A research group studies how animals and people bond through touch, and licking is the touch it cannot yet repeat under control. It needs a servo-driven soft robot tongue for the laboratory bench. The tongue must reach out in a lick that rises and falls, draw back, swing sideways, bend up and down, curl its tip and raise its edges into a trough. Sessions last minutes, indoors, with a water-based gel on the tongue.

The outside must be soft and safe on bare skin. It must come off for washing without the drive having to be rebuilt. A person being licked, or the operator, must be able to stop all motion with one blow of the hand. The robot is fixed to a bench that has pairs of M5 threaded holes, 82 mm apart. Five are needed a year, all built by laboratory staff.

| Item | Target or limit |
|---|---|
| Reach stroke | at least 80 mm |
| Rise of the tongue within the stroke | at least 20 mm |
| Time for one full stroke | 0.6 s or less |
| Swing | at least 25° each way |
| Bend up and down | at least 35° each way |
| Tip curl | at least 55° up and 40° down |
| Edges raised | at least 30° |
| Soft tongue | at least 90 mm long, 35 to 55 mm wide, up to 20 mm thick |
| Load at the tip | 0.3 N lasting, 1 N in the hardest lick |
| Supply | 5 V, 6 W on average |
| Base on the bench | up to 120 x 200 mm |
| Mass | up to 500 g |
| Bought parts, materials and outside work | up to €300 each |

# The design

**What a lick asks of the machine**

The hardest case is 1 N down on a straight tongue at full reach. The tip is then 174.5 mm from the swing axis (98 + 56 + 20.5). Five motions need five drives. The price aim points to hobby servos, which bring gearbox, position sensor and driver in one case. They are sold by stall torque, and I count half of that as the lasting rating: 0.25 N m for a standard servo, 0.09 N m for a micro servo.

**Reaching out and rising in one motion**

| Option | At the brief's limits | Verdict |
|---|---|---|
| Slide with lead screw | 80 mm in 0.6 s is 133 mm/s, or 4,000 rpm at 2 mm lead | too fast for a hobby servo |
| Slide with rack | an 80 mm carriage and 80 mm stroke need 160 mm of rail; no rise; gel on the rails | loses |
| Parallelogram, 40 mm links | 80 mm stroke only with the links lying flat, where the linkage can fold the wrong way | loses |
| Parallelogram, 50 mm links | 69° either side of upright | chosen |

The 50 mm links give 2 x 50 x sin 69° = 93 mm of stroke and 50 x (1 − cos 69°) = 32 mm of rise. Drawn back, the carriage passes over the front of the controller board, so the two share the base's length.

The servo turns the near rear link, a crank, directly. With about 190 g of carriage, head and tongue, it needs (1.9 N + 1 N) x 46.7 mm = 0.14 N m at the ends of the stroke, against 0.25 rated. Three plain links complete the figure.

The pivots are 70 mm apart. The overhung head and the lick put about 0.23 N m on the front pivots, and the crank lifts the rear with 2.5 N, so the rear links pull with (230 + 70 x 2.5)/(70 x cos 69°) = 16 N. That is little for printed plastic. Looseness matters more, so each eye is 8 mm long on a brass bush with 0.03 mm of play, and can cock by 0.03/8, or 0.2°.

**A second bearing for the swing**

The second standard servo hangs shaft down in a bridge on the carriage. A sideways 1 N asks 0.175 N m, against 0.25 rated. Nose-down, the lick and the head's own weight make about 0.26 N m. Under the holder, a 19.94 mm acetal journal runs in a 20 mm reamed bore. It sits 15 mm below the servo's nose, so the pair shares the moment as a couple of about 17 N.

**Moving a thin, wet tongue from behind**

Micro servos are 12 mm thick and would just fit inside a 20 mm tongue with 3 mm of skin on each face. That puts live electrics in the gel, so all three stay on the holder and only tendons and a rod go forward.

- **Bend.** A tendon pair would need tensioning. One push rod works both ways. It is 1.2 mm wire from a hole in the horn, 7 mm from the shaft's axis, to an 8 mm lever. The drive gives 0.09 x 8/7 x 0.95 = 0.098 N m rated and 0.195 at stall.
- **Curl.** One tendon for each way runs over a pulley of 4.2 mm radius on the tip. Both cross the bend on its axis, through ceramic eyelets, so bending does not pull the tip.
- **Edges.** One doubled line lifts two hinged wings at a 3 mm radius. The skin lays them flat again, which saves a return line. Two buttons of the skin hold its middle down so that a trough forms.

The skin is silicone near Shore 00-30, 3 mm thick over most of its length, moulded with the tip raised. A bead grips a groove in the tongue's root.

**Pieces for five robots a year**

No printed piece repays a mould at this volume. The price aim therefore gives most of the structure to filament printing, and keeps nylon powder, resin and turning for small pieces that wear or need fine teeth.

| Piece | Material | Process | What it asks of the shape |
|---|---|---|---|
| Base plate | acrylic | laser cut, tapped | flat, 5 mm for the threads |
| Frame, carriage, bridge, bracket, stop stand | PLA | filament printing | one flat side to print on |
| Links, crank | PLA | printed flat and solid, reamed | load lies in the layers |
| Holder, tongue root | PLA | printed, drilled or reamed | flat underside |
| Pivot bushes | brass | turned | one flange |
| Swing journal | acetal | turned | running face and pilot in one chucking |
| Groove drum | resin | resin printing | 20 fine spline teeth |
| Vertebrae, wings | PA12 | powder printing | holes open for blowing out |
| Bend rod | stainless 304 | bent wire | both Zs in one plane |
| Tongue skin | silicone | cast cold | a loose core that peels out |
| Controller board | FR4 | etched, assembled | two layers |

An aluminium plate of the same size would weigh 246 g instead of 108 g and take the robot past 500 g.

**Power, stop and leads**

All servos stalled draw 2 x 1.2 + 3 x 0.7 = 4.5 A, so a 5 V, 5 A adapter serves. A latching mushroom button on the base cuts the servo rail, while the logic stays alive and waits for a separate start button. Each servo has its own resettable fuse and a shunt that shows a stall.

The leads from carriage and head meet in a twist tie beside the bridge. They hang in a slack arc outside the crank's swing, and a cable tie on the plate takes their pull off the plugs.

**Building and washing**

1. Pin the wings and tip to the middle vertebra, and that to the root.
2. Fit servos and journal to the holder, clamp the root on with two dowels and two screws, then thread and tighten the tendons.
3. Pull the skin on and hook in the push rod.
4. Hang the head from the swing servo and screw the carriage under the bridge. Tighten the servo's screws last, so that the journal centres it.
5. Build frame, reach servo and links on the plate, then close the upper pivots.
6. Fit board and stop button, plug in and tie the leads, and set the travel limits.

For washing, unscrew the bend horn, lift it off its spline, unhook the rod and peel the skin forward. The tendons stay threaded.

**Check against the brief**

| Target | Verdict |
|---|---|
| Stroke, rise | met: 93 and 32 mm, against 80 and 20 |
| Stroke time | to be tested: 138° at 300°/s is 0.46 s, before load slows it |
| Swing | met: 30° each way, against 25° |
| Bend | met: 48° up, 42° down; at the ends of the stroke the bench stops a straight tongue a few degrees sooner, still past 35° |
| Curl | met: 65° up, 45° down, against 55° and 40° |
| Edges | the hinges allow 35°, against 30°; whether the real skin yields so far and lays the wings flat again is to be tested |
| Tongue size | met: 103 long (at least 90), 39 to 48 wide (35 to 55), about 16 mm thick (up to 20) |
| 0.3 N lasting | to be tested with the real skin, over a whole session, with the servos' heat measured |
| 1 N lick | reach and swing within rating; bend and curl to be tested |
| 5 V, 6 W | voltage met; average to be tested |
| Base | met: 107 x 172 mm over the cable tie, within 120 x 200 |
| Mass | not shown: budget 390 g, sum of pieces about 430 g of the 500 allowed; the board's components and the leads must still be added |
| Soft, skin-safe, washable | grade chosen for it; washing to be tried; the lever's end and the steel rod stand bare under the bend and need a soft cover |
| Skin off without rebuilding the drive | missed: the bend horn and rod come off first; the rod's slot must open to the rear, or the rod unclip by hand |
| Stop | missed: one button cuts all servo power, but the head may then sink |
| Bench holes | met: two, 82 mm apart |
| Price | not costed: the parts list must be priced against €300; hobby servos, printing and the single cut plate serve it |

Weak spots that remain:

- A 1 N lick takes the bend to about its rating: 1 N x 76.5 mm, plus the tongue's weight and the skin's stiffness, is about 0.1 N m. To press down with the tip straight, the curl needs about 0.037 N m against 0.032 rated and 0.063 at stall. Hard licks must be short.
- Play in the links lets the tip move sideways by an estimated 2 mm.
- With the bend fully down, the tip can touch the bench near the ends of the stroke, the more so when it is curled down. The controller must therefore limit bend and curl by how far the links lean; that limit has still to be written.
- The skin is open at the rear and at the rod's slot, so gel can get in there. The bend servo close behind needs a drip guard, not drawn so far.

The gravest one: the servos hold only under power, so the head can sink after a stop. Its weight turns the links with up to 1.9 N x 46.7 mm = 0.089 N m, forward on one side of upright and backward on the other. Before the robot is released for use on people, its links need a spring that carries the head without power, and a test with the power cut must show that head and tongue stay where the button stops them. The spring must push toward upright from both sides. Its rate, its fixing, its room beside the moving links and its load on the reach servo have still to be worked out. The model doesn't have this spring yet.

design.py (build123d, millimetres) builds the pieces and their assembly, and ends with product, the parts list, where each made piece names the folder of its shop programs. Its other words: bodies: what moves as one, the first standing still; joins: how the copies of a body hold; joints: a tree, each at 0 in the pose drawn; loops: pins that close a linkage; couples: gears, screws, belts and cables; followers: pushed along until they touch; cables: drawn only; order: each copy with the way it comes from, and how far; show: about six seconds of the product at work; stands: false if it is held, hung or bolted down; mounted: what a wall, door or bench holds; pushed: stays until it is moved on; limbs: a latch, tab or flap that bends as part of its piece; yearly: how many are made in a year; spec: the ratings, loads, sizes and flows of such a product; drives: what moves each axis; tools: tool points with their payload. Part 1 of 2:

FILE: design.py
"""A soft robot tongue with five hobby servos. The tongue points to -y."""

from functools import cache
from math import acos, cos, cosh, degrees, hypot, log, pi, radians, sin, sqrt, tan, tanh

from build123d import *


CUT = Mode.SUBTRACT
PLAY, LEAD_IN = 0.3, 0.3  # beside printed faces; at the mouths of bores
M25, M25_PITCH, M3, M3_PITCH, M4, M4_PITCH = 2.5, 0.45, 3, 0.5, 4, 0.7
M2_CLEAR, M25_CLEAR, M3_CLEAR = 2.4, 2.9, 3.4
PILOT_2, PILOT_29 = 1.6, 2.3  # for tapping screws 2 and 2.9
M2_NUT, M2_NUT_H, NUT_TRAP = 4, 1, 1.6  # ISO 4035, across flats and high; the depth of its trap
INSERT_D, INSERT_L = 4, 3  # heat-set insert M3
DRIVER_HOLE = 6.2  # passes a driver and the head of an M3 screw
WASHER_T = 0.5

# Standard servo; heights from the bottom of the case
SERVO_W, SERVO_L, SERVO_END = 20, 40, 10
SERVO_EAR, SERVO_SEAT, SERVO_SHOULDER, SERVO_COVER, SERVO_BOSS = 26.5, 29, 31, 34.5, 35.5
SERVO_COVER_END, SERVO_EARS_L = 24, 54
SERVO_HOLES = (10, 48)
SERVO_MID = SERVO_L / 2 - SERVO_END
SERVO_SPLINE, SERVO_TEETH, SERVO_SPLINE_TOP = 5.9, 25, 40
DISC_D, DISC_T, DISC_HUB, DISC_CIRCLE, DISC_HOLE = 21, 2, 9, 15, 2.2  # its round horn
DISC_FOOT, DISC_UNDER = 36, 39.5
DISC_TOP = DISC_UNDER + DISC_T
SERVO_CASE_SCREW, SERVO_CASE_SCREW_IN, CASE_SCREW_SINK = 3.2, 2.8, 1

# Micro servo, likewise
MICRO_W, MICRO_L, MICRO_END = 12, 22.5, 6
MICRO_EAR, MICRO_SEAT, MICRO_TOP, MICRO_DOME = 17.5, 20, 23, 27.5
MICRO_EARS_L, MICRO_HOLES = 32.5, 28
MICRO_MID = MICRO_L / 2 - MICRO_END
MICRO_SPLINE, MICRO_TEETH, MICRO_SPLINE_TOP = 4.8, 20, 31
MICRO_CASE_SCREW, MICRO_CASE_SCREW_IN = 1.8, 1.7
HORN_FOOT, HORN_H, HORN_T, HORN_HUB, HORN_TIP = 28, 4.5, 1.5, 7, 4
CURL_ARM, BEND_ARM = 15, 14
HORN_HOLE, HORN_HOLES = 1.25, (5, 7, 9, 11, 13)
HORN_PLANE, HUB_PLANE = HORN_FOOT + HORN_H - HORN_T / 2, HORN_FOOT + HORN_H / 2
DRUM_D, DRUM_FLANGE, DRUM_FLANGE_T, DRUM_NOTCH = 7.6, 10.5, 1.2, 0.9  # winds the groove tendons
HORN_GRIP, DRUM_PLAY = 0.04, 0.05  # on the spline: nylon horns are pressed on, the brittle drum slides on
LEAD_EXIT, CORE_D = 3, 1.2  # where a lead leaves its case; one of its three cores

# Base plate
BASE_W, BASE_T, BASE_R = 106, 5, 1
BASE_L = 172
FOOT_D, FOOT_H, FOOT_IN = 10, 1.5, 6
BASE_TOP = FOOT_H + BASE_T
BENCH_HOLE, BENCH_X, BENCH_Y = 5.5, 41, 95  # for two M5 screws into the bench
BENCH_WASHER, BENCH_WASHER_BORE = 15, 5.3  # as thick as the feet, one over and one under each hole, so that the screws don't bend the plate
RELIEF_HOLE, RELIEF_X, RELIEF_Y = 5, 46.5, 116  # for the cable tie that holds the moving leads

# Parallelogram
PIVOT_Y, PIVOT_H, PIVOT_SPAN = 12, 13.5, 70
LINK_L, LINK_W, LINK_T, CRANK_W = 50, 12, 4, 24
LINK_LEAN = 69  # forward of upright, fully out
HUB_L, HUB_FOOT, HUB_END = 8, 10, 8
PIVOT_D, PIVOT_PLAY, END_FLOAT = 5, 0.03, 0.2
LINK_GAP, BUSH_BORE, BUSH_FLANGE = 1, 3.2, 8
BUSH_D, BUSH_FLANGE_T, BUSH_L = PIVOT_D - PIVOT_PLAY, LINK_GAP - END_FLOAT / 2, LINK_GAP + HUB_L + END_FLOAT / 2

# Frame
FRAME_W, FRAME_H, FRAME_WALL, FRAME_FRONT = 48, 23.5, 3, 5
FRAME_NOSE_H, FRAME_RAMP = 17, 40
FRAME_REAR = 108
RIB_W, RIB_H, RIB_YS, FRAME_SCREW_X = 8, 6.5, (38, 104), 10
SIDE = FRAME_W / 2
LINK_X = SIDE + LINK_GAP
CRANK_Y = PIVOT_Y + PIVOT_SPAN
REACH_SERVO_X = LINK_X + LINK_T - DISC_UNDER

# Carriage and head; sizes count from the swing axis and the top of the deck
HEAD_DIP = 3.5
FRONT_EAR = (-8.5, -16)
REAR_EAR = (FRONT_EAR[0] + PIVOT_SPAN * cos(radians(HEAD_DIP)), FRONT_EAR[1] - PIVOT_SPAN * sin(radians(HEAD_DIP)))
EAR_R, CHEEK_T, CHEEK_HEM = 6, 6, 3
TABLE_TOP, TABLE_T = -7.5, 4
SWING_SERVO_Z = 39
BRIDGE_W, BRIDGE_T, BRIDGE_FRONT, BRIDGE_REAR, BRIDGE_LEG = 28, 7, -17, 39, 16
BRIDGE_SCREW = (10, 34.5)
BRIDGE_TOP = SWING_SERVO_Z - SERVO_SEAT
SWING_BORE, SWING_PLAY, SWING_BOSS, SWING_FOOT = 20, 0.06, 26, -14.5  # the head's lower bearing, which keeps the tongue's moment off the servo's spline
JOURNAL_PILOT, JOURNAL_PILOT_H, JOURNAL_HOLE_L = 9, 2, 7

# Holder
DECK_W, DECK_T, DECK_FRONT, DECK_WAIST = 38, 5, -80, -31
DECK_TAIL_R, DISC_POCKET = 13, DISC_TOP - SWING_SERVO_Z
UPPER_X, UPPER_Y, UPPER_Z = 37, -37.75, 9.5  # bottoms and middle of the upper servos
LUG_T, LUG_H = 5, 13.5
LUG_X = UPPER_X - MICRO_SEAT
CURL_SERVO_Y, GROOVE_SERVO_Y = UPPER_Y + MICRO_MID, UPPER_Y - MICRO_MID
CURL_X, GROOVE_X = UPPER_X - HORN_PLANE, HUB_PLANE - UPPER_X
CURL_HORN_LEAN, BEND_HORN_LEAN = 20, 30
HORN_SLOT_W, HORN_SLOT = 3.5, (-47, -18)
SKIN_ROOM_W, SKIN_ROOM_T = 34, 1  # the skin slides on between the deck and the root

# Bracket of the lower servo
LOWER_X, LOWER_Y = 27.5, -73.5
BRACKET_T, POST_T = 2.5, 6.5
LOWER_Z = -DECK_T - BRACKET_T - MICRO_W / 2
POST_X, ROD_X = LOWER_X - MICRO_EAR, LOWER_X - HORN_PLANE

# Root of the tongue
CORE_T, CORE_Z, ROOT_W = 7, 5.5, 35
ROOT_REAR, FOOT_W, SKIN_REAR, NOSE = -55, 29, -71, -92
CLAMP_X, CLAMP_Y = 11, -60
DOWEL_Y, DOWEL_L, DOWEL_HOLE, DOWEL_IN = -67, 10, 2.7, 1.5  # two dowels set root, holder and bracket to each other
WINDOW_W, WINDOW_REAR, TUNNEL_H, PIER_W, SILL_T = 14, -62, 4.6, 4, 1.8
NECK_W, NECK_T, NECK_FRONT, NECK_REAR = 29, 4.4, -86.8, -83.2  # the groove that holds the skin's bead
BEND_Y, MIDDLE_L = -98, 56
BEND_UP, CURL_UP = 3, 55  # the middle and the tip, raised

# Vertebrae and wings
PIN_D, PIN_SEAT, PIN_BORE, WING_BORE = 2.5, 2.48, 2.55, 2.8  # stainless ISO 2338 dowels, pressed dry into nylon until they lie flush
BEND_PIN_L, WING_PIN_L, CURL_PIN_L = 10, 30, 12
EAR_IN, EAR_OUT, SEAT_ROOM = 7, 12, 0.6
BLOCK_L, FULL_RIB_Y, CROSS_T, CURL_NECK, LUG_W = 8, -12.5, 3, 7, 3
SPINE_WALL, ROOF_T, PARTING_W, PARTING_T = 1.4, 1.2, 4, 2
WINGS_W, WING_X, WING_L, WING_RIB, WING_END_R, WING_ANCHOR = 39, 9.5, 24, 4, 2.5, 6
WING_Y = CURL_NECK + CROSS_T + PLAY + WING_L / 2 - MIDDLE_L
TIP_NECK, TIP_PLATE, TIP_SPINE_W = 5.6, 11, 15
BUTTON_NECK, BUTTON_HEAD, BUTTON_T, BUTTON_SLOT = 3.6, 6.6, 1.5, 7  # two buttons of the skin hold its middle down while the wings lift its edges
BUTTON_YS = (WING_Y - 7, WING_Y + 7)

# Tendons
TENDON_D, TENDON_X, GROOVE_W, FLANGE_H, EYE_D = 0.4, 3.4, 1, 0.4, 1.6
KNUCKLE_R, BARREL_R, DRUM_RADIUS = 4.2, 3, (DRUM_D + TENDON_D) / 2  # of the tendons, at the curl, the wings and the groove servo
UPPER_RADIUS, LOWER_RADIUS = HORN_HOLES[-2:]
GUIDE_Y, GUIDE_Z, GUIDE_W = -51.5, 1.5, 5.5  # with these radii and this guide, the curl's two tendons stay matched within 0.1 over its whole range
EYELET_D, EYELET_BORE, EYELET_L, EYELET_SEAT = 2.5, 1.2, 2, 2.6  # ceramic, where a loaded tendon turns
ADJUSTER_L, ADJUSTER_NOSE, ADJUSTER_PILOT = 6, 9, 3.5  # each curl tendon's screw draws 0.7 a turn, 2 either way from here; it forms its own thread in the nylon, which keeps it set

# Push rod of the bend
ROD_D, ROD_HOLE, ROD_BEND_R, ROD_JOG, ROD_TAIL = 1.2, 1.3, 1.5, 4.6, 3
ROD_CRANK, LEVER_L, LEVER_LEAN, LEVER_T, LEVER_R = HORN_HOLES[1], 8, 25, 2, 2.2  # the servo turns 1.14 degrees or more for each of the bend's
LEVER_EYE = (-LEVER_L * sin(radians(LEVER_LEAN)), -LEVER_L * cos(radians(LEVER_LEAN)))
ROD_L = hypot(LOWER_Y - ROD_CRANK * sin(radians(BEND_HORN_LEAN)) - BEND_Y + LEVER_L * sin(radians(LEVER_LEAN + BEND_UP)),
              LOWER_Z - ROD_CRANK * cos(radians(BEND_HORN_LEAN)) - CORE_Z + LEVER_L * cos(radians(LEVER_LEAN + BEND_UP)))

# Skin: distance from the curl, half width, height above and below the middle vertebra's plane, fullness, and the wall
SKIN_WALL, SKIN_BEND_R, SKIN_TIP, DOME_L, DOME_EDGE = 3, 9, 20.5, 17, 8
SKIN_ROWS = [
    (BEND_Y - MIDDLE_L - SKIN_REAR, 19.5, 6.7, 4.3, 4.5, 2),
    (-73, 20, 7.3, 4.9, 4, 2.4),
    (-62, 21, 8.2, 8, 3.4, SKIN_WALL),
    (-54, 21.5, 7.8, 8.5, 3.4, SKIN_WALL),
    (-44, 22, 6.9, 8.5, 3.6, SKIN_WALL),
    (-24, 23, 6.9, 9.2, 3.6, SKIN_WALL),
    (-12, 23.5, 6.9, 7, 3.6, SKIN_WALL),
    (0, 24, 5.6, 10, 3.6, SKIN_WALL),
    (10, 24, 7.6, 8.2, 3.2, SKIN_WALL),
]
OUTSIDE, ROOM, RIBS = 0, 1, 1.08  # depths in walls: the skin slides on the ribs
SLEEVE_D, SLEEVE_L = 2.5, 41
BEAD_GRIP = 0.3
NOTCH_W, NOTCH_FRONT = 5, -82  # open to the rear, so that the skin pulls off past the guard sleeve
ROD_SLOT_W, ROD_SLOT = 7, (-9.5, 3)

# Controller
BOARD_W, BOARD_L, BOARD_T, BOARD_R, BOARD_X, BOARD_Y = 78, 58, 1.6, 2, -12, 140
BOARD_HOLE, BOARD_HOLE_IN = 2.7, 4.5
SPACER_D, SPACER_H = 5, 5
PITCH = 2.54  # servo plugs and their headers
HEADER_SPOTS = [*[(19, 1.7 + 3 * PITCH * k) for k in range(-1, 4)], (19, -25.5)]  # five servos and the stop button
HEADER_H, HEADER_PIN, HEADER_HOLE = 2.5, 0.64, 1
PLUG_H, PIN_UP, PIN_DOWN, PLUG_GRIP, PLUG_CAVITY = 14, 6, 3, 0.04, 1.8
BOARD_TOP = BASE_TOP + SPACER_H + BOARD_T

# Stop button for a 16 mm panel hole, and its stand
STOP_X, STOP_Y, STOP_D, STOP_HEAD, STOP_NUT, STOP_NUT_H = 40.5, 157.5, 16, 24, 19, 3
STOP_BEZEL_H, STOP_THREAD_L, STOP_BLOCK_L, STOP_LUG_L, STOP_LUG_X = 3, 12, 20, 25, 4
STAND_W, STAND_L, STAND_H, STAND_WALL, STAND_T, STAND_SCREW_Y = 24, 28, 36, 2, 2.5, 4.5

# Twist tie round the leads, and the band of a cable tie
TIE_BORE, TIE_WIRE, TIE_PITCH, TIE_TURNS, TIE_TAIL = 6.4, 1.6, 1.9, 8, 8
BAND_W, BAND_T = 2.5, 0.9
RELIEF_W = BASE_W / 2 - RELIEF_X - sqrt(RELIEF_HOLE ** 2 - BAND_W ** 2) / 2  # inside the tie, from the hole to the plate's edge


def mirrored(*points):
    return [(side * x, y) for x, y in points for side in (-1, 1)]


FEET_SPOTS = mirrored(*[(BASE_W / 2 - FOOT_IN, y) for y in (FOOT_IN, BASE_L - FOOT_IN)])
BENCH_SCREWS = mirrored((BENCH_X, BENCH_Y))
FRAME_SCREWS = mirrored(*[(FRAME_SCREW_X, y) for y in RIB_YS])
BOARD_HOLES = mirrored(*[(BOARD_W / 2 - BOARD_HOLE_IN, side * (BOARD_L / 2 - BOARD_HOLE_IN)) for side in (-1, 1)])
BOARD_SCREWS = [(BOARD_X + x, BOARD_Y + y) for x, y in BOARD_HOLES]
STAND_HOLES = [(0, side * STAND_SCREW_Y) for side in (-1, 1)]
STAND_SCREWS = [(STOP_X + x, STOP_Y + y) for x, y in STAND_HOLES]
PLATE_SCREWS = FRAME_SCREWS + BOARD_SCREWS + STAND_SCREWS
SERVO_SCREWS = mirrored(*[(SERVO_HOLES[0] / 2, SERVO_MID + side * SERVO_HOLES[1] / 2) for side in (-1, 1)])
REACH_SCREWS = [(CRANK_Y - y, PIVOT_H + x) for x, y in SERVO_SCREWS]
SERVO_CASE_SCREWS = mirrored(*[(SERVO_W / 2 - SERVO_CASE_SCREW_IN, SERVO_MID + side * (SERVO_L / 2 - SERVO_CASE_SCREW_IN)) for side in (-1, 1)])
MICRO_CASE_SCREWS = mirrored(*[(MICRO_W / 2 - MICRO_CASE_SCREW_IN, MICRO_MID + side * (MICRO_L / 2 - MICRO_CASE_SCREW_IN)) for side in (-1, 1)])
MICRO_SCREWS = [(0, MICRO_MID + side * MICRO_HOLES / 2) for side in (-1, 1)]
UPPER_SCREWS = [(UPPER_Y + side * MICRO_HOLES / 2, UPPER_Z) for side in (-1, 1)]
DISC_SCREWS = [(DISC_CIRCLE / 2 * cos(k * pi / 2), DISC_CIRCLE / 2 * sin(k * pi / 2)) for k in range(4)]
CLAMP_SCREWS, DOWELS = mirrored((CLAMP_X, CLAMP_Y)), mirrored((CLAMP_X, DOWEL_Y))
LINK_FEET = [(1, PIVOT_Y), (-1, PIVOT_Y), (-1, CRANK_Y)]
AXIS_EYES, FRONT_EYES = [(-TENDON_X, 0), (0, 0), (TENDON_X, 0)], mirrored((TENDON_X, 0))
OUT, IN, UP, DOWN, FORE, AFT = (1, 0, 0), (-1, 0, 0), (0, 0, 1), (0, 0, -1), (0, -1, 0), (0, 1, 0)


# Features that many pieces use

def span(a0, a1, b0, b1, radius=0, mode=Mode.ADD):
    """A rectangle from a0 to a1 and b0 to b1 in the open sketch."""
    with Locations(((a0 + a1) / 2, (b0 + b1) / 2)):
        if radius:
            RectangleRounded(abs(a1 - a0), abs(b1 - b0), radius, mode=mode)
        else:
            Rectangle(abs(a1 - a0), abs(b1 - b0), mode=mode)


def circles(points, d, mode=Mode.ADD):
    with Locations(*points):
        Circle(d / 2, mode=mode)


def rod(d, z0, z1, points=((0, 0),), mode=Mode.ADD):
    """Cylinders along z in the open part."""
    with Locations(*[(x, y, (z0 + z1) / 2) for x, y in points]):
        Cylinder(d / 2, abs(z1 - z0), mode=mode)


def bore(mouth, inward, d, depth, lead_in=0):
    """A hole in the open part, from the middle of its mouth."""
    with Locations(Plane(mouth, z_dir=inward)):
        Cylinder(d / 2, depth, align=(Align.CENTER, Align.CENTER, Align.MIN), mode=CUT)
        if lead_in:
            Cone(d / 2 + lead_in, d / 2, lead_in, align=(Align.CENTER, Align.CENTER, Align.MIN), mode=CUT)


def across(y):
    """The sketch plane with x and z at this y; it extrudes toward -y."""
    return Plane.XZ.offset(-y)


def spline_shape(d, teeth):
    Polygon(*[((d / 2 - 0.25 * (k % 2)) * cos(k * pi / teeth), (d / 2 - 0.25 * (k % 2)) * sin(k * pi / teeth)) for k in range(2 * teeth)], align=None)


def spline_socket(d, teeth, depth, screw):
    with BuildSketch() as socket:
        spline_shape(d, teeth)
    extrude(socket.sketch, depth, mode=CUT)
    rod(screw, 0, 2 * depth, mode=CUT)


def turned(*profile):
    """Revolves (radius, z) corners about z in the open part."""
    with BuildSketch(Plane.XZ) as half:
        Polygon(*profile, align=None)
    revolve(half.sketch, Axis.Z)


# Base and reach

def make_base_plate():
    with BuildPart() as plate:
        with BuildSketch():
            span(-BASE_W / 2, BASE_W / 2, 0, BASE_L, radius=BASE_R)
            circles(BENCH_SCREWS, BENCH_HOLE, CUT)
            circles([(RELIEF_X, RELIEF_Y)], RELIEF_HOLE, CUT)
            circles(PLATE_SCREWS, M25, CUT)  # tapped
        extrude(amount=BASE_T)
    return plate.part


def make_frame():
    inner, seat = SIDE - FRAME_WALL, REACH_SERVO_X + SERVO_SEAT
    case_front, case_rear = CRANK_Y + SERVO_END - SERVO_L - PLAY, CRANK_Y + SERVO_END + PLAY
    with BuildPart() as frame:
        with BuildSketch(Plane.YZ):
            Polygon((FRAME_FRONT, 0), (FRAME_REAR, 0), (FRAME_REAR, FRAME_H), (FRAME_RAMP, FRAME_H), (FRAME_FRONT, FRAME_NOSE_H), align=None)
        extrude(amount=SIDE, both=True)
        with BuildSketch(Plane.XY.offset(FRAME_WALL)):
            span(-inner, inner, 0, FRAME_REAR)
        extrude(amount=FRAME_H, mode=CUT)
        chamfer(frame.edges().filter_by(Axis.X).group_by(Axis.Y)[0].filter_by_position(Axis.Z, 1, FRAME_WALL + 1), 1)  # lip of the floor
        with BuildSketch():  # ribs for the screws
            for y in RIB_YS:
                span(-inner, inner, y - RIB_W / 2, y + RIB_W / 2)
        extrude(amount=RIB_H)
        rod(M25_CLEAR, 0, RIB_H, FRAME_SCREWS, CUT)
        with BuildSketch():  # the servo lies on this bed
            span(REACH_SERVO_X, seat, case_front, case_rear)
        extrude(amount=PIVOT_H - SERVO_W / 2)
        with BuildSketch():  # pads for the servo's ears
            span(seat, inner, RIB_YS[0] + RIB_W / 2, case_front)
            span(seat, inner, case_rear, RIB_YS[1] - RIB_W / 2)
        extrude(amount=FRAME_H)
        with BuildSketch(Plane.YZ.offset(inner)):  # the gear cover drops into this notch
            span(CRANK_Y - SERVO_COVER_END - PLAY, case_rear, PIVOT_H - SERVO_W / 2 - PLAY, 2 * FRAME_H, radius=5)
        extrude(amount=FRAME_WALL, mode=CUT)
        for side, y in LINK_FEET:
            bore((side * SIDE, y, PIVOT_H), (-side, 0, 0), INSERT_D, INSERT_L)
        for y, z in REACH_SCREWS:
            bore((SIDE, y, z), IN, INSERT_D, INSERT_L)
            bore((SIDE, y, z), IN, M3_CLEAR, SIDE - seat)
            bore((-SIDE, y, z), OUT, DRIVER_HOLE, FRAME_WALL)  # the servo's screws go in through the far wall
    return frame.part


def pivot_eye(y):
    """A long eye on the open link, with a lead-in at both ends."""
    with Locations((0, y, (LINK_T + HUB_L) / 2)):
        Cone(HUB_FOOT / 2, HUB_END / 2, HUB_L - LINK_T)
    bore((0, y, 0), UP, PIVOT_D, HUB_L, LEAD_IN)
    bore((0, y, HUB_L), DOWN, PIVOT_D, HUB_L, LEAD_IN)


def make_link():
    with BuildPart() as link:
        with BuildSketch():
            SlotCenterPoint((0, LINK_L / 2), (0, 0), LINK_W)
        extrude(amount=LINK_T)
        chamfer(link.edges().filter_by(Plane.XY), 0.4)
        pivot_eye(0)
        pivot_eye(LINK_L)
    return link.part


def make_crank():
    with BuildPart() as crank:
        with BuildSketch():
            SlotCenterPoint((0, LINK_L / 2), (0, 0), CRANK_W)
        extrude(amount=LINK_T)
        chamfer(crank.edges().filter_by(Plane.XY), 0.4)
        pivot_eye(LINK_L)
        bore((0, 0, LINK_T), DOWN, DISC_HUB + PLAY, LINK_T, LEAD_IN)  # centres on the horn's hub
        rod(PILOT_2, 0, LINK_T, DISC_SCREWS, CUT)
    return crank.part


def make_pivot_bush():
    with BuildPart() as bush:
        turned((BUSH_BORE / 2, 0), (BUSH_FLANGE / 2, 0), (BUSH_FLANGE / 2, BUSH_FLANGE_T), (BUSH_D / 2, BUSH_FLANGE_T), (BUSH_D / 2, BUSH_L), (BUSH_BORE / 2, BUSH_L))
        chamfer(bush.edges().group_by(Axis.Z)[-1].sort_by(SortBy.RADIUS)[-1], LEAD_IN)
    return bush.part


def make_carriage():
    front, rear = FRONT_EAR[0] - EAR_R, REAR_EAR[0] + EAR_R
    with BuildPart() as carriage:
        with BuildSketch(Plane.YZ):
            Polygon((front, TABLE_TOP), (front, FRONT_EAR[1]), (FRONT_EAR[0], FRONT_EAR[1] - CHEEK_HEM), (REAR_EAR[0], REAR_EAR[1] - CHEEK_HEM), (rear, REAR_EAR[1]), (rear, TABLE_TOP), align=None)
            circles([FRONT_EAR, REAR_EAR], 2 * EAR_R)
            circles([FRONT_EAR, REAR_EAR], INSERT_D, CUT)
        extrude(amount=SIDE, both=True)
        with BuildSketch(Plane.XY.offset(TABLE_TOP - TABLE_T)):
            span(CHEEK_T - SIDE, SIDE - CHEEK_T, front, rear)
        extrude(amount=-FRAME_H, mode=CUT)
        rod(M3_CLEAR, TABLE_TOP - TABLE_T, TABLE_TOP, mirrored(BRIDGE_SCREW), CUT)
        rod(SWING_BOSS, SWING_FOOT, TABLE_TOP)
        bore((0, 0, TABLE_TOP), DOWN, SWING_BORE, TABLE_TOP - SWING_FOOT, 2 * LEAD_IN)
    return carriage.part


def make_servo_bridge():
    half, rear = SERVO_W / 2 + PLAY, SERVO_L - SERVO_END + PLAY
    with BuildPart() as bridge:
        with BuildSketch(Plane.XY.offset(TABLE_TOP)) as plan:
            span(-BRIDGE_W / 2, BRIDGE_W / 2, BRIDGE_FRONT, BRIDGE_REAR)
            fillet(plan.vertices().group_by(Axis.Y)[-1], 4)
            fillet(plan.vertices().group_by(Axis.Y)[0], 10.5)  # clears the curl horn as the head swings
            span(-half, half, -SERVO_END - PLAY, rear, mode=CUT)
        extrude(amount=BRIDGE_TOP - TABLE_TOP)
        with BuildSketch(Plane.YZ):  # room for the holder to swing
            span(BRIDGE_FRONT - 5, BRIDGE_LEG, TABLE_TOP - 5, BRIDGE_TOP - BRIDGE_T, radius=3)
        extrude(amount=BRIDGE_W, both=True, mode=CUT)
        rod(PILOT_29, BRIDGE_TOP - 9, BRIDGE_TOP, SERVO_SCREWS, CUT)
        rod(PILOT_29, TABLE_TOP, TABLE_TOP + 11, mirrored(BRIDGE_SCREW), CUT)
    return bridge.part


def make_stop_stand():
    with BuildPart() as stand:
        with BuildSketch(Plane.YZ):
            span(-STAND_L / 2, STAND_L / 2, 0, STAND_H, radius=2)
            span(STAND_WALL - STAND_L / 2, STAND_L / 2 - STAND_WALL, STAND_T, STAND_H - STAND_T, radius=1, mode=CUT)
        extrude(amount=STAND_W / 2, both=True)
        bore((0, 0, STAND_H), DOWN, STOP_D + PLAY, STAND_T, LEAD_IN)
        rod(M25_CLEAR, 0, STAND_T, STAND_HOLES, CUT)
    return stand.part


# Head

def make_swing_journal():
    """Screwed under the holder; the horn's screw is driven through its bore."""
    length = -DECK_T - SWING_FOOT
    with BuildPart() as journal:
        rod(SWING_BORE - SWING_PLAY, -length, 0)
        rod(JOURNAL_PILOT, 0, JOURNAL_PILOT_H)
        chamfer([journal.edges().group_by(Axis.Z)[k][0] for k in (0, -1)], LEAD_IN)
        rod(DRIVER_HOLE, -length, JOURNAL_PILOT_H, mode=CUT)
        rod(PILOT_2, -JOURNAL_HOLE_L, 0, DISC_SCREWS, CUT)
    return journal.part


def make_holder():
    lugs_front, lugs_rear, seat = UPPER_Y - MICRO_EARS_L / 2, UPPER_Y + MICRO_EARS_L / 2, CORE_Z - CORE_T / 2
    with BuildPart() as holder:
        with BuildSketch() as deck:
            edge = [(DECK_W / 2, DECK_FRONT), (DECK_W / 2, DECK_WAIST), (LUG_X, lugs_rear), (DECK_TAIL_R, 0)]
            Polygon(*edge, *[(-x, y) for x, y in reversed(edge)], align=None)
            fillet(deck.vertices().group_by(Axis.Y)[0], 3)
            Circle(DECK_TAIL_R)
        extrude(amount=-DECK_T)
        chamfer(holder.edges().filter_by(Plane.XY).filter_by_position(Axis.Y, DECK_FRONT, DECK_WAIST), 0.5)
        with BuildSketch():
            with Locations((CURL_X, sum(HORN_SLOT) / 2)):
                SlotOverall(HORN_SLOT[1] - HORN_SLOT[0], HORN_SLOT_W, rotation=90)
        extrude(amount=-DECK_T, mode=CUT)
        for side in (-1, 1):  # a cradle for each upper servo
            with BuildSketch(Plane.YZ.offset(side * LUG_X)):
                span(lugs_front, lugs_rear, 0, LUG_H)
                span(UPPER_Y - MICRO_L / 2 - PLAY, UPPER_Y + MICRO_L / 2 + PLAY, UPPER_Z - MICRO_W / 2, LUG_H, mode=CUT)
                circles(UPPER_SCREWS, PILOT_2, CUT)
            extrude(amount=-side * LUG_T)
        with BuildSketch():  # seat of the tongue root, parted for the lower curl tendon
            span(-FOOT_W / 2, FOOT_W / 2, SKIN_REAR + PLAY, ROOT_REAR)
            span(CURL_X - GUIDE_W / 2, CURL_X + EYE_D, SKIN_REAR, ROOT_REAR, mode=CUT)
        extrude(amount=seat)
        with BuildSketch():
            span(-SKIN_ROOM_W / 2, SKIN_ROOM_W / 2, DECK_FRONT - 1, SKIN_REAR + PLAY)
        extrude(amount=-SKIN_ROOM_T, mode=CUT)
        with BuildSketch():  # post of that tendon's guide
            span(CURL_X - GUIDE_W / 2, CURL_X + GUIDE_W / 2, ROOT_REAR + PLAY, GUIDE_Y)
        extrude(amount=GUIDE_Z + GUIDE_W / 2)
        bore((CURL_X, GUIDE_Y, GUIDE_Z), FORE, EYELET_SEAT, EYELET_L)
        bore((CURL_X, GUIDE_Y, GUIDE_Z), FORE, EYE_D, GUIDE_Y - ROOT_REAR)
        rod(M2_CLEAR, -DECK_T, seat, CLAMP_SCREWS, CUT)
        for x, y in DOWELS:
            bore((x, y, seat), DOWN, DOWEL_HOLE, seat + DECK_T, LEAD_IN)
        bore((0, 0, 0), DOWN, DISC_D + PLAY, DISC_POCKET, LEAD_IN)  # centres the round horn
        bore((0, 0, -DECK_T), UP, JOURNAL_PILOT + 0.2, DECK_T, LEAD_IN)
        rod(M2_CLEAR, -DECK_T, 0, DISC_SCREWS, CUT)
    return holder.part


def make_servo_bracket():
    middle = LOWER_Y + MICRO_MID
    front, rear, under = middle - MICRO_EARS_L / 2, middle + MICRO_EARS_L / 2, -DECK_T - BRACKET_T
    with BuildPart() as bracket:
        with BuildSketch(Plane.YZ.offset(POST_X)):  # two posts
            span(front, rear, LOWER_Z - MICRO_W / 2, under)
            span(middle - MICRO_L / 2 - PLAY, middle + MICRO_L / 2 + PLAY, LOWER_Z - MICRO_W, under, mode=CUT)
        extrude(amount=POST_T)
        chamfer(bracket.edges().group_by(Axis.Z)[0], 0.6)
        with BuildSketch(Plane.XY.offset(under)):
            span(LOWER_X - MICRO_TOP, POST_X + POST_T, front, rear)
            span(-FOOT_W / 2, FOOT_W / 2, SKIN_REAR, ROOT_REAR, radius=1)
            circles(CLAMP_SCREWS, M2_CLEAR, CUT)
        extrude(amount=BRACKET_T)
        for _, y in MICRO_SCREWS:
            bore((POST_X, LOWER_Y + y, LOWER_Z), OUT, PILOT_2, POST_T)
        for x, y in DOWELS:
            bore((x, y, -DECK_T), DOWN, DOWEL_HOLE, DOWEL_IN, LEAD_IN)
        with BuildSketch(Plane.XY.offset(under)):  # nut traps
            with Locations(*CLAMP_SCREWS):
                RegularPolygon((M2_NUT + PLAY) / 2, 6, major_radius=False)
        extrude(amount=NUT_TRAP, mode=CUT)
    return bracket.part


def make_groove_drum():
    with BuildPart() as drum:
        rod(DRUM_D, 0, HORN_H)
        rod(DRUM_FLANGE, 0, DRUM_FLANGE_T)
        rod(DRUM_FLANGE, HORN_H - DRUM_FLANGE_T, HORN_H)
        with BuildSketch(Plane.XY.offset(HORN_H)):  # the tendons' knot hooks in here
            span(-DRUM_NOTCH / 2, DRUM_NOTCH / 2, DRUM_D / 2 - 0.1, DRUM_FLANGE)
        extrude(amount=-DRUM_FLANGE_T, mode=CUT)
        spline_socket(MICRO_SPLINE + DRUM_PLAY, MICRO_TEETH, MICRO_SPLINE_TOP - HORN_FOOT, M2_CLEAR)  # fits the 20-tooth micro servo spline
    return drum.part


def make_bend_rod():
    """A wire with a Z at each end: the horn's hole at the origin, the lever's along y."""
    jog = ROD_JOG / 2
    with BuildPart() as wire:
        with BuildLine() as path:
            FilletPolyline((jog, -ROD_TAIL), (jog, 0), (-jog, 0), (-jog, ROD_L), (jog, ROD_L), (jog, ROD_L + ROD_TAIL), radius=ROD_BEND_R)
        with BuildSketch(across(-ROD_TAIL)):
            circles([(jog, 0)], ROD_D)
        sweep(path=path.wire())
    return wire.part


# Tongue

# The three lengths of the skin. Its origin is the curl; its z halves the angle there.
MIDDLE_WAY, TIP_WAY = Rot(CURL_UP / 2, 0, 0), Rot(-CURL_UP / 2, 0, 0)
SPINE_WAY = MIDDLE_WAY * Pos(0, MIDDLE_L, 0)
ROOT_WAY = SPINE_WAY * Rot(BEND_UP, 0, 0) * Pos(0, -BEND_Y, 0)


def skin_plane(u):
    """The section plane at u from the curl: x across, y toward the upper face. The middle line eases round the curl."""
    y, slope = -u * cos(radians(CURL_UP / 2)), tan(radians(CURL_UP / 2))
    ease = SKIN_BEND_R * slope
    return Plane((0, y, slope * ease * log(2 * cosh(y / ease))), (1, 0, 0), (0, -1, -slope * tanh(y / ease)))


def skin_row(u, depth):
    """Half width, above, below and fullness at u: each row blends into the next, and the dome of the tip closes them."""
    sizes = SKIN_ROWS[0][1:]
    for a, b in zip(SKIN_ROWS, SKIN_ROWS[1:]):
        share = (1 + tanh((2 * u - a[0] - b[0]) / (b[0] - a[0]))) / 2
        sizes = [size + (q - p) * share for size, p, q in zip(sizes, a[1:], b[1:])]
    half, above, below = [size - depth * sizes[4] for size in sizes[:3]]
    wide, thick = [sqrt(tanh(2 * (SKIN_TIP - depth * SKIN_WALL - u) / (dome - depth * SKIN_WALL))) for dome in (DOME_L, DOME_EDGE)]
    return half * wide, above * thick, below * thick, 2 + (sizes[3] - 2) * wide


def skin_section(u, depth, count=24):
    half, above, below, full = skin_row(u, depth)
    points = []
    for k in range(count):
        c, s = sin(2 * pi * k / count), -cos(2 * pi * k / count)
        r = (abs(c) ** full + abs(s) ** full) ** (-1 / full)
        points.append((half * r * c, (above - below) / 2 + (above + below) / 2 * r * s))
    return Face(Wire([Edge.make_spline(points, periodic=True, parameters=list(range(count + 1)))]))


@cache
def skin_body(depth, count=52):
    """The outside of the skin, or the room in it, which runs on past the open rear end."""
    tip = SKIN_TIP - depth * SKIN_WALL
    length = tip - SKIN_ROWS[0][0] + depth
    run = sqrt(length * (length + 2 * DOME_L))
    stations = [tip + DOME_L - hypot(DOME_L, run * (k + 0.3) / (count + 0.3)) for k in range(count, -1, -1)]  # closer toward the tip
    sections = [skin_plane(u) * skin_section(u, depth) for u in stations]
    with BuildPart() as body:
        loft(sections)
    return body.part


@cache
def skin_core():
    """The room in the skin, less a bead at each side that lies in the root's groove, and two buttons under the spine's roof."""
    under_roof = CORE_T / 2 - ROOF_T
    with BuildPart() as bead:
        with BuildSketch(across(NECK_REAR - PLAY)):
            Rectangle(2 * ROOT_W, 3 * CORE_T)
            RectangleRounded(NECK_W - 2 * BEAD_GRIP, NECK_T - 2 * BEAD_GRIP, 1, mode=CUT)
            Rectangle(WINDOW_W + 2 * PLAY, 3 * CORE_T, mode=CUT)
        extrude(amount=NECK_REAR - NECK_FRONT - 2 * PLAY)
    with BuildPart() as button:
        turned((0, under_roof - BUTTON_T), (BUTTON_NECK / 2, under_roof - BUTTON_T), (BUTTON_HEAD / 2, under_roof - 0.5), (BUTTON_HEAD / 2, under_roof), (BUTTON_NECK / 2, under_roof), (BUTTON_NECK / 2, CORE_T), (0, CORE_T))
    room = skin_body(ROOM)
    with BuildPart() as core:
        add(room)
        add([ROOT_WAY * bead.part, *[SPINE_WAY * Pos(0, y, 0) * button.part for y in BUTTON_YS]], mode=CUT)
    return core.part


@cache
def skin_slots():
    """Where the guard sleeve enters from above, and the push rod from below."""
    slots = []
    for where, x, (y0, y1), width, side in ((ROOT_WAY, 0, (NOTCH_FRONT, SKIN_REAR + 3), NOTCH_W, 1), (SPINE_WAY, ROD_X, ROD_SLOT, ROD_SLOT_W, -1)):
        with BuildPart() as slot:
            with BuildSketch(Plane(where)):
                span(x - width / 2, x + width / 2, y0, y1, radius=2)
            extrude(amount=side * 2 * CORE_T)
        slots.append(slot.part)
    return slots


def make_tongue_root():
    low, high, cheek = CORE_Z - CORE_T / 2, CORE_Z + CORE_T / 2, EAR_IN + BEND_PIN_L
    with BuildPart() as root:
        for side in (-1, 1):  # cheeks of the bend
            with BuildSketch(Plane.YZ.offset(side * cheek)):
                SlotCenterPoint((NOSE - CORE_T / 4, CORE_Z), (BEND_Y, CORE_Z), CORE_T)
            extrude(amount=side * (EAR_OUT + PLAY - cheek))
        chamfer(root.edges().filter_by(Plane.YZ).filter_by(lambda edge: abs(edge.center().X) > cheek - 0.1), 1.5)
        with BuildSketch(across(SKIN_REAR + 2)) as blade:
            span(-ROOT_W / 2, ROOT_W / 2, low, high)
            chamfer(blade.vertices(), 1.8)
        extrude(amount=SKIN_REAR + 2 - NOSE)
        with BuildSketch(Plane.XY.offset(low)):
            span(-FOOT_W / 2, FOOT_W / 2, SKIN_REAR, ROOT_REAR, radius=1)
        extrude(amount=CORE_T)
        with BuildSketch(across(NECK_REAR)):  # groove for the skin's bead
            with Locations((0, CORE_Z)):
                Rectangle(2 * ROOT_W, 2 * CORE_T)
                RectangleRounded(NECK_W, NECK_T, 1, mode=CUT)
        extrude(amount=NECK_REAR - NECK_FRONT, mode=CUT)
        with BuildSketch(Plane.YZ):  # the tendons run straight through: under the foot, across a window and over a sill
            Polygon((ROOT_REAR, low), (ROOT_REAR, low + TUNNEL_H), (WINDOW_REAR, low + TUNNEL_H), (WINDOW_REAR, high), (NOSE, high), (NOSE, low + SILL_T), (NECK_FRONT, low + SILL_T), (NECK_FRONT, low), align=None)
        extrude(amount=WINDOW_W / 2, both=True, mode=CUT)
        with BuildSketch(Plane.XY.offset(low)):  # a pier between them carries the foot's roof
            span(-PIER_W / 2, PIER_W / 2, WINDOW_REAR, ROOT_REAR)
        extrude(amount=TUNNEL_H)
        for side in (-1, 1):
            bore((side * cheek, BEND_Y, CORE_Z), (-side, 0, 0), PIN_BORE, cheek - EAR_OUT, LEAD_IN)
        for x, y in DOWELS:
            bore((x, y, low), UP, DOWEL_HOLE, DOWEL_IN + PLAY, LEAD_IN)
        rod(M2_CLEAR, low, high, CLAMP_SCREWS, CUT)
    return root.part


def make_middle_vertebra():
    half, spine = CORE_T / 2, WING_X - CORE_T / 2 - PLAY
    nose, behind_wings, under_roof = CURL_NECK - MIDDLE_L, WING_Y + WING_L / 2 + PLAY, CORE_T / 2 - ROOF_T
    with BuildPart() as middle:
        with BuildSketch():  # spine
            span(-spine, spine, nose, 0)
        extrude(amount=half, both=True)
        for front, thick in ((nose, CROSS_T), (behind_wings, WING_RIB)):  # these ribs hold the wings' pins
            with BuildSketch(across(front)):
                SlotOverall(2 * WING_X + CORE_T, CORE_T)
            extrude(amount=-thick)
        with BuildSketch(across(FULL_RIB_Y)):  # this rib fills the skin
            add(skin_section(-MIDDLE_L - FULL_RIB_Y, RIBS))
        extrude(amount=CROSS_T)
        for side in (-1, 1):  # ears of the bend
            with BuildSketch(Plane.YZ.offset(side * spine)):
                span(-BLOCK_L, 0, -half, half)
                Circle(half)
            extrude(amount=side * (EAR_OUT - spine))
            bore((side * EAR_OUT, 0, 0), (-side, 0, 0), PIN_SEAT, EAR_OUT - EAR_IN + SEAT_ROOM, LEAD_IN)
            bore((side * WING_X, nose, 0), AFT, PIN_SEAT, CROSS_T, LEAD_IN)
            bore((side * WING_X, behind_wings, 0), AFT, WING_BORE, nose + WING_PIN_L + PLAY - behind_wings, LEAD_IN)
        with BuildSketch(Plane.YZ.offset(ROD_X)):  # lever of the push rod
            Polygon((0, -half), (-BLOCK_L, -half), (LEVER_EYE[0] - LEVER_R + 0.2, LEVER_EYE[1] - 0.8), (LEVER_EYE[0] + LEVER_R - 0.2, LEVER_EYE[1] - 0.8), align=None)
            circles([LEVER_EYE], 2 * LEVER_R)
            circles([LEVER_EYE], ROD_HOLE, CUT)
        extrude(amount=LEVER_T / 2, both=True)
        with BuildSketch(Plane.YZ):  # lug of the curl
            span(-MIDDLE_L, nose, -half, half)
            circles([(-MIDDLE_L, 0)], CORE_T)
        extrude(amount=LUG_W / 2, both=True)
        bore((LUG_W / 2, -MIDDLE_L, 0), IN, PIN_BORE, LUG_W, LEAD_IN)
        with BuildSketch(Plane.XY.offset(under_roof)):  # the tendons' channel is open below; the groove tendons part at a block in it
            span(SPINE_WALL - spine, spine - SPINE_WALL, nose + CROSS_T, -BLOCK_L)
            span(-PARTING_W / 2, PARTING_W / 2, WING_Y + TENDON_D, WING_Y + TENDON_D + PARTING_T, radius=0.8, mode=CUT)
        extrude(amount=-2 * CORE_T, mode=CUT)
        with BuildSketch(Plane.XY.offset(under_roof)):  # buttonholes
            with Locations(*[(0, y) for y in BUTTON_YS]):
                SlotOverall(BUTTON_SLOT, BUTTON_NECK + 0.2, rotation=90)
        extrude(amount=ROOF_T, mode=CUT)
        bore((0, WING_Y + TENDON_D, 0), AFT, EYE_D, PARTING_T, LEAD_IN)
        for side in (-1, 1):  # the groove tendons leave for the wings
            bore((side * spine, WING_Y, BARREL_R / 2), (-side, 0, 0), EYE_D, SPINE_WALL)
        for eyes, y, inward, length in ((AXIS_EYES, 0, FORE, BLOCK_L), (FRONT_EYES, nose, AFT, CROSS_T)):  # the tendons pass the bend on its axis
            for x, z in eyes:
                bore((x, y, z), inward, EYELET_SEAT, EYELET_L)
                bore((x, y, z), inward, EYE_D, length)
    return middle.part


def make_wing():
    end, half = WINGS_W / 2 - WING_X - WING_END_R, CORE_T / 2
    lean = (half - WING_END_R) / end  # sine of the ribs' taper
    with BuildPart() as wing:
        with BuildSketch(Plane.XZ):
            Circle(half)
        extrude(amount=WING_L / 2, both=True)
        with BuildSketch(*[across(k * (WING_L - WING_RIB) / 2) for k in (-1, 0, 1)]):  # three ribs
            Polygon(*[(x + r * lean, side * r * sqrt(1 - lean ** 2)) for x, r, side in ((0, half, -1), (end, WING_END_R, -1), (end, WING_END_R, 1), (0, half, 1))], align=None)
            circles([(end, 0)], 2 * WING_END_R)
        extrude(amount=WING_RIB / 2, both=True)
        with BuildSketch(Plane.XZ):  # groove for the tendon
            span(-half, WING_ANCHOR, 0, CORE_T)
            SlotCenterPoint((WING_ANCHOR, 0), (0, 0), 2 * BARREL_R - TENDON_D, mode=CUT)
        extrude(amount=GROOVE_W / 2, both=True, mode=CUT)
        rod(EYE_D, -half, half, [(WING_ANCHOR, 0)], CUT)
        for side in (-1, 1):
            bore((0, side * WING_L / 2, 0), (0, -side, 0), WING_BORE, WING_L / 2, LEAD_IN)
    return wing.part


def make_tip_vertebra():
    half, fork, room = CORE_T / 2, LUG_W / 2 + PLAY, TIP_WAY.inverse() * skin_body(RIBS)
    with BuildPart() as tip:
        with BuildSketch():  # a rib, the spine and the tip plate
            span(-WINGS_W, WINGS_W, -TIP_NECK - CROSS_T, -TIP_NECK)
            span(-TIP_SPINE_W / 2, TIP_SPINE_W / 2, -TIP_PLATE, -TIP_NECK)
            span(-WINGS_W, WINGS_W, -SKIN_TIP, -TIP_PLATE)
        extrude(amount=CORE_T, both=True)
        add(room, mode=Mode.INTERSECT)  # they fill the tip of the skin
        for side in (-1, 1):  # a pulley for each tendon, and the hole of its adjuster
            with BuildSketch(Plane.YZ.offset(side * fork)):
                span(-TIP_NECK - 1, 0, 0.5 - half, half - 0.5)
                Circle(KNUCKLE_R + FLANGE_H)
            extrude(amount=side * (CURL_PIN_L / 2 - fork))
            with BuildSketch(Plane.YZ.offset(side * TENDON_X)):
                Circle(TIP_NECK + 0.4)
                Circle(KNUCKLE_R - TENDON_D / 2, mode=CUT)
            extrude(amount=GROOVE_W / 2, both=True, mode=CUT)
            bore((side * TENDON_X, -SKIN_TIP, 0), AFT, ADJUSTER_PILOT, SKIN_TIP - TIP_NECK)
            bore((side * CURL_PIN_L / 2, 0, 0), (-side, 0, 0), PIN_SEAT, CURL_PIN_L / 2, LEAD_IN)
    return tip.part


def make_tongue_skin():
    outside, core, slots = skin_body(OUTSIDE), skin_core(), skin_slots()  # moulded with the tip raised as it stands, not flat
    with BuildPart() as skin:
        add(outside)
        add([core, *slots], mode=CUT)
    return skin.part


def make_controller_board():
    with BuildPart() as board:
        with BuildSketch():
            RectangleRounded(BOARD_W, BOARD_L, BOARD_R)
            circles(BOARD_HOLES, BOARD_HOLE, CUT)
            circles([(x + k * PITCH, y) for x, y in HEADER_SPOTS for k in (-1, 0, 1)], HEADER_HOLE, CUT)
        extrude(amount=BOARD_T)
    return board.part


# Bought parts

def make_case_screw(d):
    """The head of one of the four screws in the bottom of a servo case."""
    with BuildPart() as screw:
        turned((0, 0), (0.35 * d, 0), (d / 2, 0.3), (d / 2, CASE_SCREW_SINK), (0, CASE_SCREW_SINK))
        Box(0.6 * d, 0.15 * d, CASE_SCREW_SINK, mode=CUT)
        Box(0.15 * d, 0.6 * d, CASE_SCREW_SINK, mode=CUT)
    return screw.part


def case_seams(width, length, middle, radius, heights):
    with BuildSketch(*[Plane.XY.offset(z) for z in heights]) as seams:
        with Locations((0, middle)):
            Rectangle(width + 1, length + 1)
            RectangleRounded(width - 0.4, length - 0.4, radius - 0.2, mode=CUT)
    extrude(seams.sketch, 0.25, mode=CUT)


def make_standard_servo_case():
    half, rear = SERVO_W / 2, SERVO_L - SERVO_END
    with BuildPart() as case:
        with BuildSketch():
            span(-half, half, -SERVO_END, rear, radius=1.5)
        extrude(amount=SERVO_SHOULDER)
        chamfer(case.edges().group_by(Axis.Z)[0], 0.6)
        with BuildSketch(Plane.XY.offset(SERVO_EAR)):
            span(1 - half, half - 1, SERVO_MID - SERVO_EARS_L / 2, SERVO_MID + SERVO_EARS_L / 2, radius=1.5)
            circles(SERVO_SCREWS, 4.2, CUT)
        extrude(amount=SERVO_SEAT - SERVO_EAR)
        with BuildSketch(Plane.XY.offset(SERVO_SHOULDER)):
            span(-half, half, -SERVO_END, SERVO_COVER_END, radius=6)
        extrude(amount=SERVO_COVER - SERVO_SHOULDER)
        rod(DISC_HUB, SERVO_COVER, SERVO_BOSS)
        rod(SERVO_SPLINE + 0.1, SERVO_EAR, SERVO_BOSS, mode=CUT)
        with BuildSketch():  # recessed panel in the bottom
            span(4.5 - half, half - 4.5, 5.5 - SERVO_END, rear - 5.5, radius=1)
        extrude(amount=0.4, mode=CUT)
        with BuildSketch(across(-SERVO_END)):  # grommet of the lead
            span(-3.5, 3.5, LEAD_EXIT - 1.5, LEAD_EXIT + 1.5, radius=1)
        extrude(amount=1)
        case_seams(SERVO_W, SERVO_L, SERVO_MID, 1.5, (6, 24))
        rod(SERVO_CASE_SCREW + 0.4, 0, CASE_SCREW_SINK, SERVO_CASE_SCREWS, CUT)
    return case.part


def make_micro_servo_case():
    half, rear = MICRO_W / 2, MICRO_L - MICRO_END
    with BuildPart() as case:
        with BuildSketch():
            span(-half, half, -MICRO_END, rear, radius=1)
        extrude(amount=MICRO_TOP)
        fillet(case.edges().group_by(Axis.Z)[0], 0.5)
        with BuildSketch(Plane.XY.offset(MICRO_EAR)):
            span(-half, half, MICRO_MID - MICRO_EARS_L / 2, MICRO_MID + MICRO_EARS_L / 2, radius=1)
            circles(MICRO_SCREWS, 2.1, CUT)
        extrude(amount=MICRO_SEAT - MICRO_EAR)
        with BuildSketch(Plane.XY.offset(MICRO_TOP)):  # domes over the output gear and the gear pin
            Circle(half - 0.2)
            circles([(0, half)], 5.5)
        extrude(amount=MICRO_DOME - MICRO_TOP)
        rod(MICRO_SPLINE + 0.1, MICRO_SEAT, MICRO_DOME, mode=CUT)
        with BuildSketch(across(-MICRO_END)):  # grommet of the lead
            span(-2.5, 2.5, LEAD_EXIT - 1, LEAD_EXIT + 1, radius=0.5)
        extrude(amount=0.4)
        case_seams(MICRO_W, MICRO_L, MICRO_MID, 1, (5, MICRO_EAR - 1))
        rod(MICRO_CASE_SCREW + 0.2, 0, CASE_SCREW_SINK, MICRO_CASE_SCREWS, CUT)
    return case.part


def servo_output(d, teeth, foot, neck, top, thread):
    with BuildPart() as output:
        rod(d, foot, neck)
        with BuildSketch(Plane.XY.offset(neck)):
            spline_shape(d - 0.02, teeth)
        extrude(amount=top - neck)
        rod(thread, top - 2.5 * thread, top, mode=CUT)
    return output.part


def make_standard_servo_output():
    return servo_output(SERVO_SPLINE, SERVO_TEETH, SERVO_EAR + 0.1, DISC_FOOT - 0.2, SERVO_SPLINE_TOP, 3)


def make_micro_servo_output():
    return servo_output(MICRO_SPLINE, MICRO_TEETH, MICRO_SEAT + 0.1, HORN_FOOT - 0.2, MICRO_SPLINE_TOP, 2)


def make_round_horn():
    with BuildPart() as horn:
        rod(DISC_HUB, 0, DISC_UNDER - DISC_FOOT)
        rod(DISC_D, DISC_UNDER - DISC_FOOT, DISC_TOP - DISC_FOOT)
        rod(DISC_HOLE, 0, DISC_TOP - DISC_FOOT, DISC_SCREWS, CUT)
        spline_socket(SERVO_SPLINE - HORN_GRIP, SERVO_TEETH, SERVO_SPLINE_TOP - DISC_FOOT, 3.2)
    return horn.part


def arm_horn(arm, *ways):
    with BuildPart() as horn:
        rod(HORN_HUB, 0, HORN_H)
        with BuildSketch(Plane.XY.offset(HORN_H)):
            for way in ways:
                SlotCenterPoint((0, way * (arm - HORN_TIP / 2) / 2), (0, 0), HORN_TIP)
                Polygon((-0.7 * HORN_TIP, 0), (0.7 * HORN_TIP, 0), (HORN_TIP / 2, way * 0.7 * arm), (-HORN_TIP / 2, way * 0.7 * arm), align=None)
            circles([(0, way * r) for way in ways for r in HORN_HOLES if r <= arm - HORN_TIP / 2], HORN_HOLE, CUT)
        extrude(amount=-HORN_T)
        spline_socket(MICRO_SPLINE - HORN_GRIP, MICRO_TEETH, MICRO_SPLINE_TOP - HORN_FOOT, 2.2)
    return horn.part

def make_curl_horn():
    return arm_horn(CURL_ARM, 1, -1)


def make_bend_horn():
    return arm_horn(BEND_ARM, 1)


def make_eyelet():
    with BuildPart() as eyelet:
        rod(EYELET_D, 0, EYELET_L)
        rod(EYELET_BORE, 0, EYELET_L, mode=CUT)
        fillet(eyelet.edges().filter_by(GeomType.CIRCLE).group_by(SortBy.RADIUS)[0], 0.5)
    return eyelet.part


def make_tendon_adjuster():
    """The tendon passes the bore, and its knot lies under the socket."""
    with BuildPart() as screw:
        turned((0.4, -ADJUSTER_L), (1.4, -ADJUSTER_L), (M4 / 2, 0.6 - ADJUSTER_L), (M4 / 2, -0.4), (1.6, 0), (0.9, 0), (0.9, -3.2), (0.4, -3.5))
        with BuildSketch():
            RegularPolygon(1, 6, major_radius=False)
        extrude(amount=-2, mode=CUT)
    return screw.part


def make_stop_switch():
    with BuildPart() as switch:
        rod(STOP_D + 4, 0, STOP_BEZEL_H)
        rod(STOP_D, -STOP_THREAD_L, 0)
        rod(STOP_D - 2, -STOP_BLOCK_L, -STOP_THREAD_L)
        with BuildSketch(Plane.XY.offset(-STOP_BLOCK_L)):  # solder lugs
            with Locations(*mirrored((STOP_LUG_X, 0))):
                Rectangle(0.5, 2.8)
        extrude(amount=STOP_BLOCK_L - STOP_LUG_L)
    return switch.part


def make_stop_knob():
    with BuildPart() as knob:
        turned((0, 0), (5, 0), (5, 5), (STOP_HEAD / 2, 6), (STOP_HEAD / 2, 13), (0, 13))
        fillet(knob.edges().group_by(Axis.Z)[-1], 4)
    return knob.part


def cable_tie(width, height):
    """Drawn tight round a rectangle in the plane of x and z, with its head on top."""
    with BuildPart() as tie:
        with BuildSketch(Plane.XZ):
            RectangleRounded(width + 2 * BAND_T, height + 2 * BAND_T, 0.8)
            Rectangle(width, height, mode=CUT)
        extrude(amount=BAND_W / 2, both=True)
        with BuildSketch(Plane.XY.offset(height / 2)):
            span(-2.2, 2.2, -BAND_W / 2, 3.25, radius=0.8)
        extrude(amount=2.5)
    return tie.part


def make_tendon_tie():
    return cable_tie(HORN_TIP, HORN_T)  # holds the upper curl tendon's loose end on the horn


def make_relief_tie():
    return cable_tie(RELIEF_W, BASE_T + 4 * CORE_D)


def make_lead_tie():
    with BuildPart() as tie:
        with BuildLine():
            coil = Helix(TIE_PITCH, TIE_PITCH * TIE_TURNS, (TIE_BORE + TIE_WIRE) / 2)
        with BuildSketch(Plane(coil @ 0, z_dir=coil % 0)):
            Circle(TIE_WIRE / 2)
        sweep(is_frenet=True)
        for end, side in ((0, -1), (1, 1)):  # its two ends stand out
            with BuildSketch(Plane(coil @ end, z_dir=side * (coil % end))):
                Circle(TIE_WIRE / 2)
            extrude(amount=TIE_TAIL)
    return tie.part


def make_servo_header():
    with BuildPart() as header:
        with BuildSketch():
            Rectangle(3 * PITCH, PITCH)
            with GridLocations(PITCH, 0, 3, 1):
                Rectangle(HEADER_PIN, HEADER_PIN, mode=CUT)
        extrude(amount=HEADER_H)
    return header.part


def make_header_pin():
    with BuildPart() as pin:
        with BuildSketch(Plane.XY.offset(-PIN_DOWN)):
            Rectangle(HEADER_PIN, HEADER_PIN)
        extrude(amount=PIN_DOWN + HEADER_H + PIN_UP)
    return pin.part


def make_servo_plug():
    with BuildPart() as plug:
        with BuildSketch() as shell:
            Rectangle(3 * PITCH + 0.2, PITCH + 0.1)
            chamfer(shell.vertices().group_by(Axis.Y)[-1], 0.6)
        extrude(amount=PLUG_H)
        for start, side in ((0, HEADER_PIN - PLUG_GRIP), (PIN_UP - 1, PLUG_CAVITY)):
            with BuildSketch(Plane.XY.offset(start)):
                with GridLocations(PITCH, 0, 3, 1):
                    Rectangle(side, side)
            extrude(amount=PLUG_H, mode=CUT)
    return plug.part


def make_ring(bore, outside, height):
    with BuildPart() as ring:
        rod(outside, 0, height)
        rod(bore, 0, height, mode=CUT)
    return ring.part


def make_foot():
    with BuildPart() as foot:
        turned((0, -FOOT_H), (0.42 * FOOT_D, -FOOT_H), (FOOT_D / 2, 0), (0, 0))
    return foot.part


def make_dowel(length):
    with BuildPart() as dowel:
        rod(PIN_D, 0, length)
        chamfer(dowel.edges().filter_by(GeomType.CIRCLE), 0.1 * PIN_D)
    return dowel.part


def make_nut(d, flats, height):
    with BuildPart() as nut:
        with BuildSketch():
            RegularPolygon(flats / 2, 6, major_radius=False)
            Circle(d / 2, mode=CUT)
        extrude(amount=height)
    return nut.part


def make_insert():
    with BuildPart() as insert:
        turned((M3 / 2, 0), (INSERT_D / 2, 0), (INSERT_D / 2, -INSERT_L), (M3 / 2, -INSERT_L))
    return insert.part


def make_pan_screw(d, length, head, high, pointed=False):
    tip, cone = (0.1 * d, 0.8 * d) if pointed else (0.38 * d, 0.12 * d)
    with BuildPart() as screw:
        turned((0, -length), (tip, -length), (d / 2, cone - length), (d / 2, 0), (head / 2, 0), (head / 2, 0.45 * high), (0.42 * head, 0.8 * high), (0.3 * head, high), (0, high))
        with Locations((0, 0, high)):  # cross recess
            Box(0.5 * head, 0.12 * head, high, mode=CUT)
            Box(0.12 * head, 0.5 * head, high, mode=CUT)
    return screw.part


def make_flange_screw(length):
    """ISO 7380-2 M3."""
    with BuildPart() as screw:
        turned((0, -length), (1.15, -length), (1.5, 0.35 - length), (1.5, 0), (3.45, 0), (3.45, 0.6), (2.6, 0.6), (2.1, 1.25), (1.3, 1.65), (0, 1.65))
        with BuildSketch(Plane.XY.offset(1.65)):
            RegularPolygon(1, 6, major_radius=False)
        extrude(amount=-1.1, mode=CUT)
    return screw.part


# Places

def place(origin, z_way, y_way=None):
    """A place by its origin and the ways of its z and y."""
    y_way = y_way or ((0, 0, 1) if z_way[1] else (0, 1, 0))
    return Location(Plane(origin, Vector(y_way).cross(Vector(z_way)), z_way))


def spot(where, x=0, y=0, z=0):
    return [round(v, 3) for v in (where * Pos(x, y, z)).position]


def way(where, x, y, z):
    return [round(v, 5) for v in (where * Pos(x, y, z)).position - where.position]


FLIP = Rot(0, 180, 0)
PIVOT_Z = BASE_TOP + PIVOT_H
LINK_WAY = (0, -sin(radians(LINK_LEAN)), cos(radians(LINK_LEAN)))
TOP_Y, TOP_Z = PIVOT_Y + LINK_L * LINK_WAY[1], PIVOT_Z + LINK_L * LINK_WAY[2]
HEAD = Pos(0, TOP_Y, TOP_Z) * Rot(HEAD_DIP, 0, 0) * Pos(0, -FRONT_EAR[0], -FRONT_EAR[1])
MIDDLE = HEAD * Pos(0, BEND_Y, CORE_Z) * Rot(-BEND_UP, 0, 0)
CURL = MIDDLE * Pos(0, -MIDDLE_L, 0)
TIP, SKIN = CURL * Rot(-CURL_UP, 0, 0), CURL * TIP_WAY
WINGS = [MIDDLE * Pos(side * WING_X, WING_Y, 0) * Rot(0, 0, turn) for side, turn in ((1, 0), (-1, 180))]
EYELETS = [*[MIDDLE * place((x, 0, z), FORE) for x, z in AXIS_EYES], *[MIDDLE * place((x, CURL_NECK - MIDDLE_L, z), AFT) for x, z in FRONT_EYES], HEAD * place((CURL_X, GUIDE_Y, GUIDE_Z), FORE)]

LINKS = [place((side * LINK_X, y, PIVOT_Z), (side, 0, 0), LINK_WAY) for side, y in LINK_FEET]
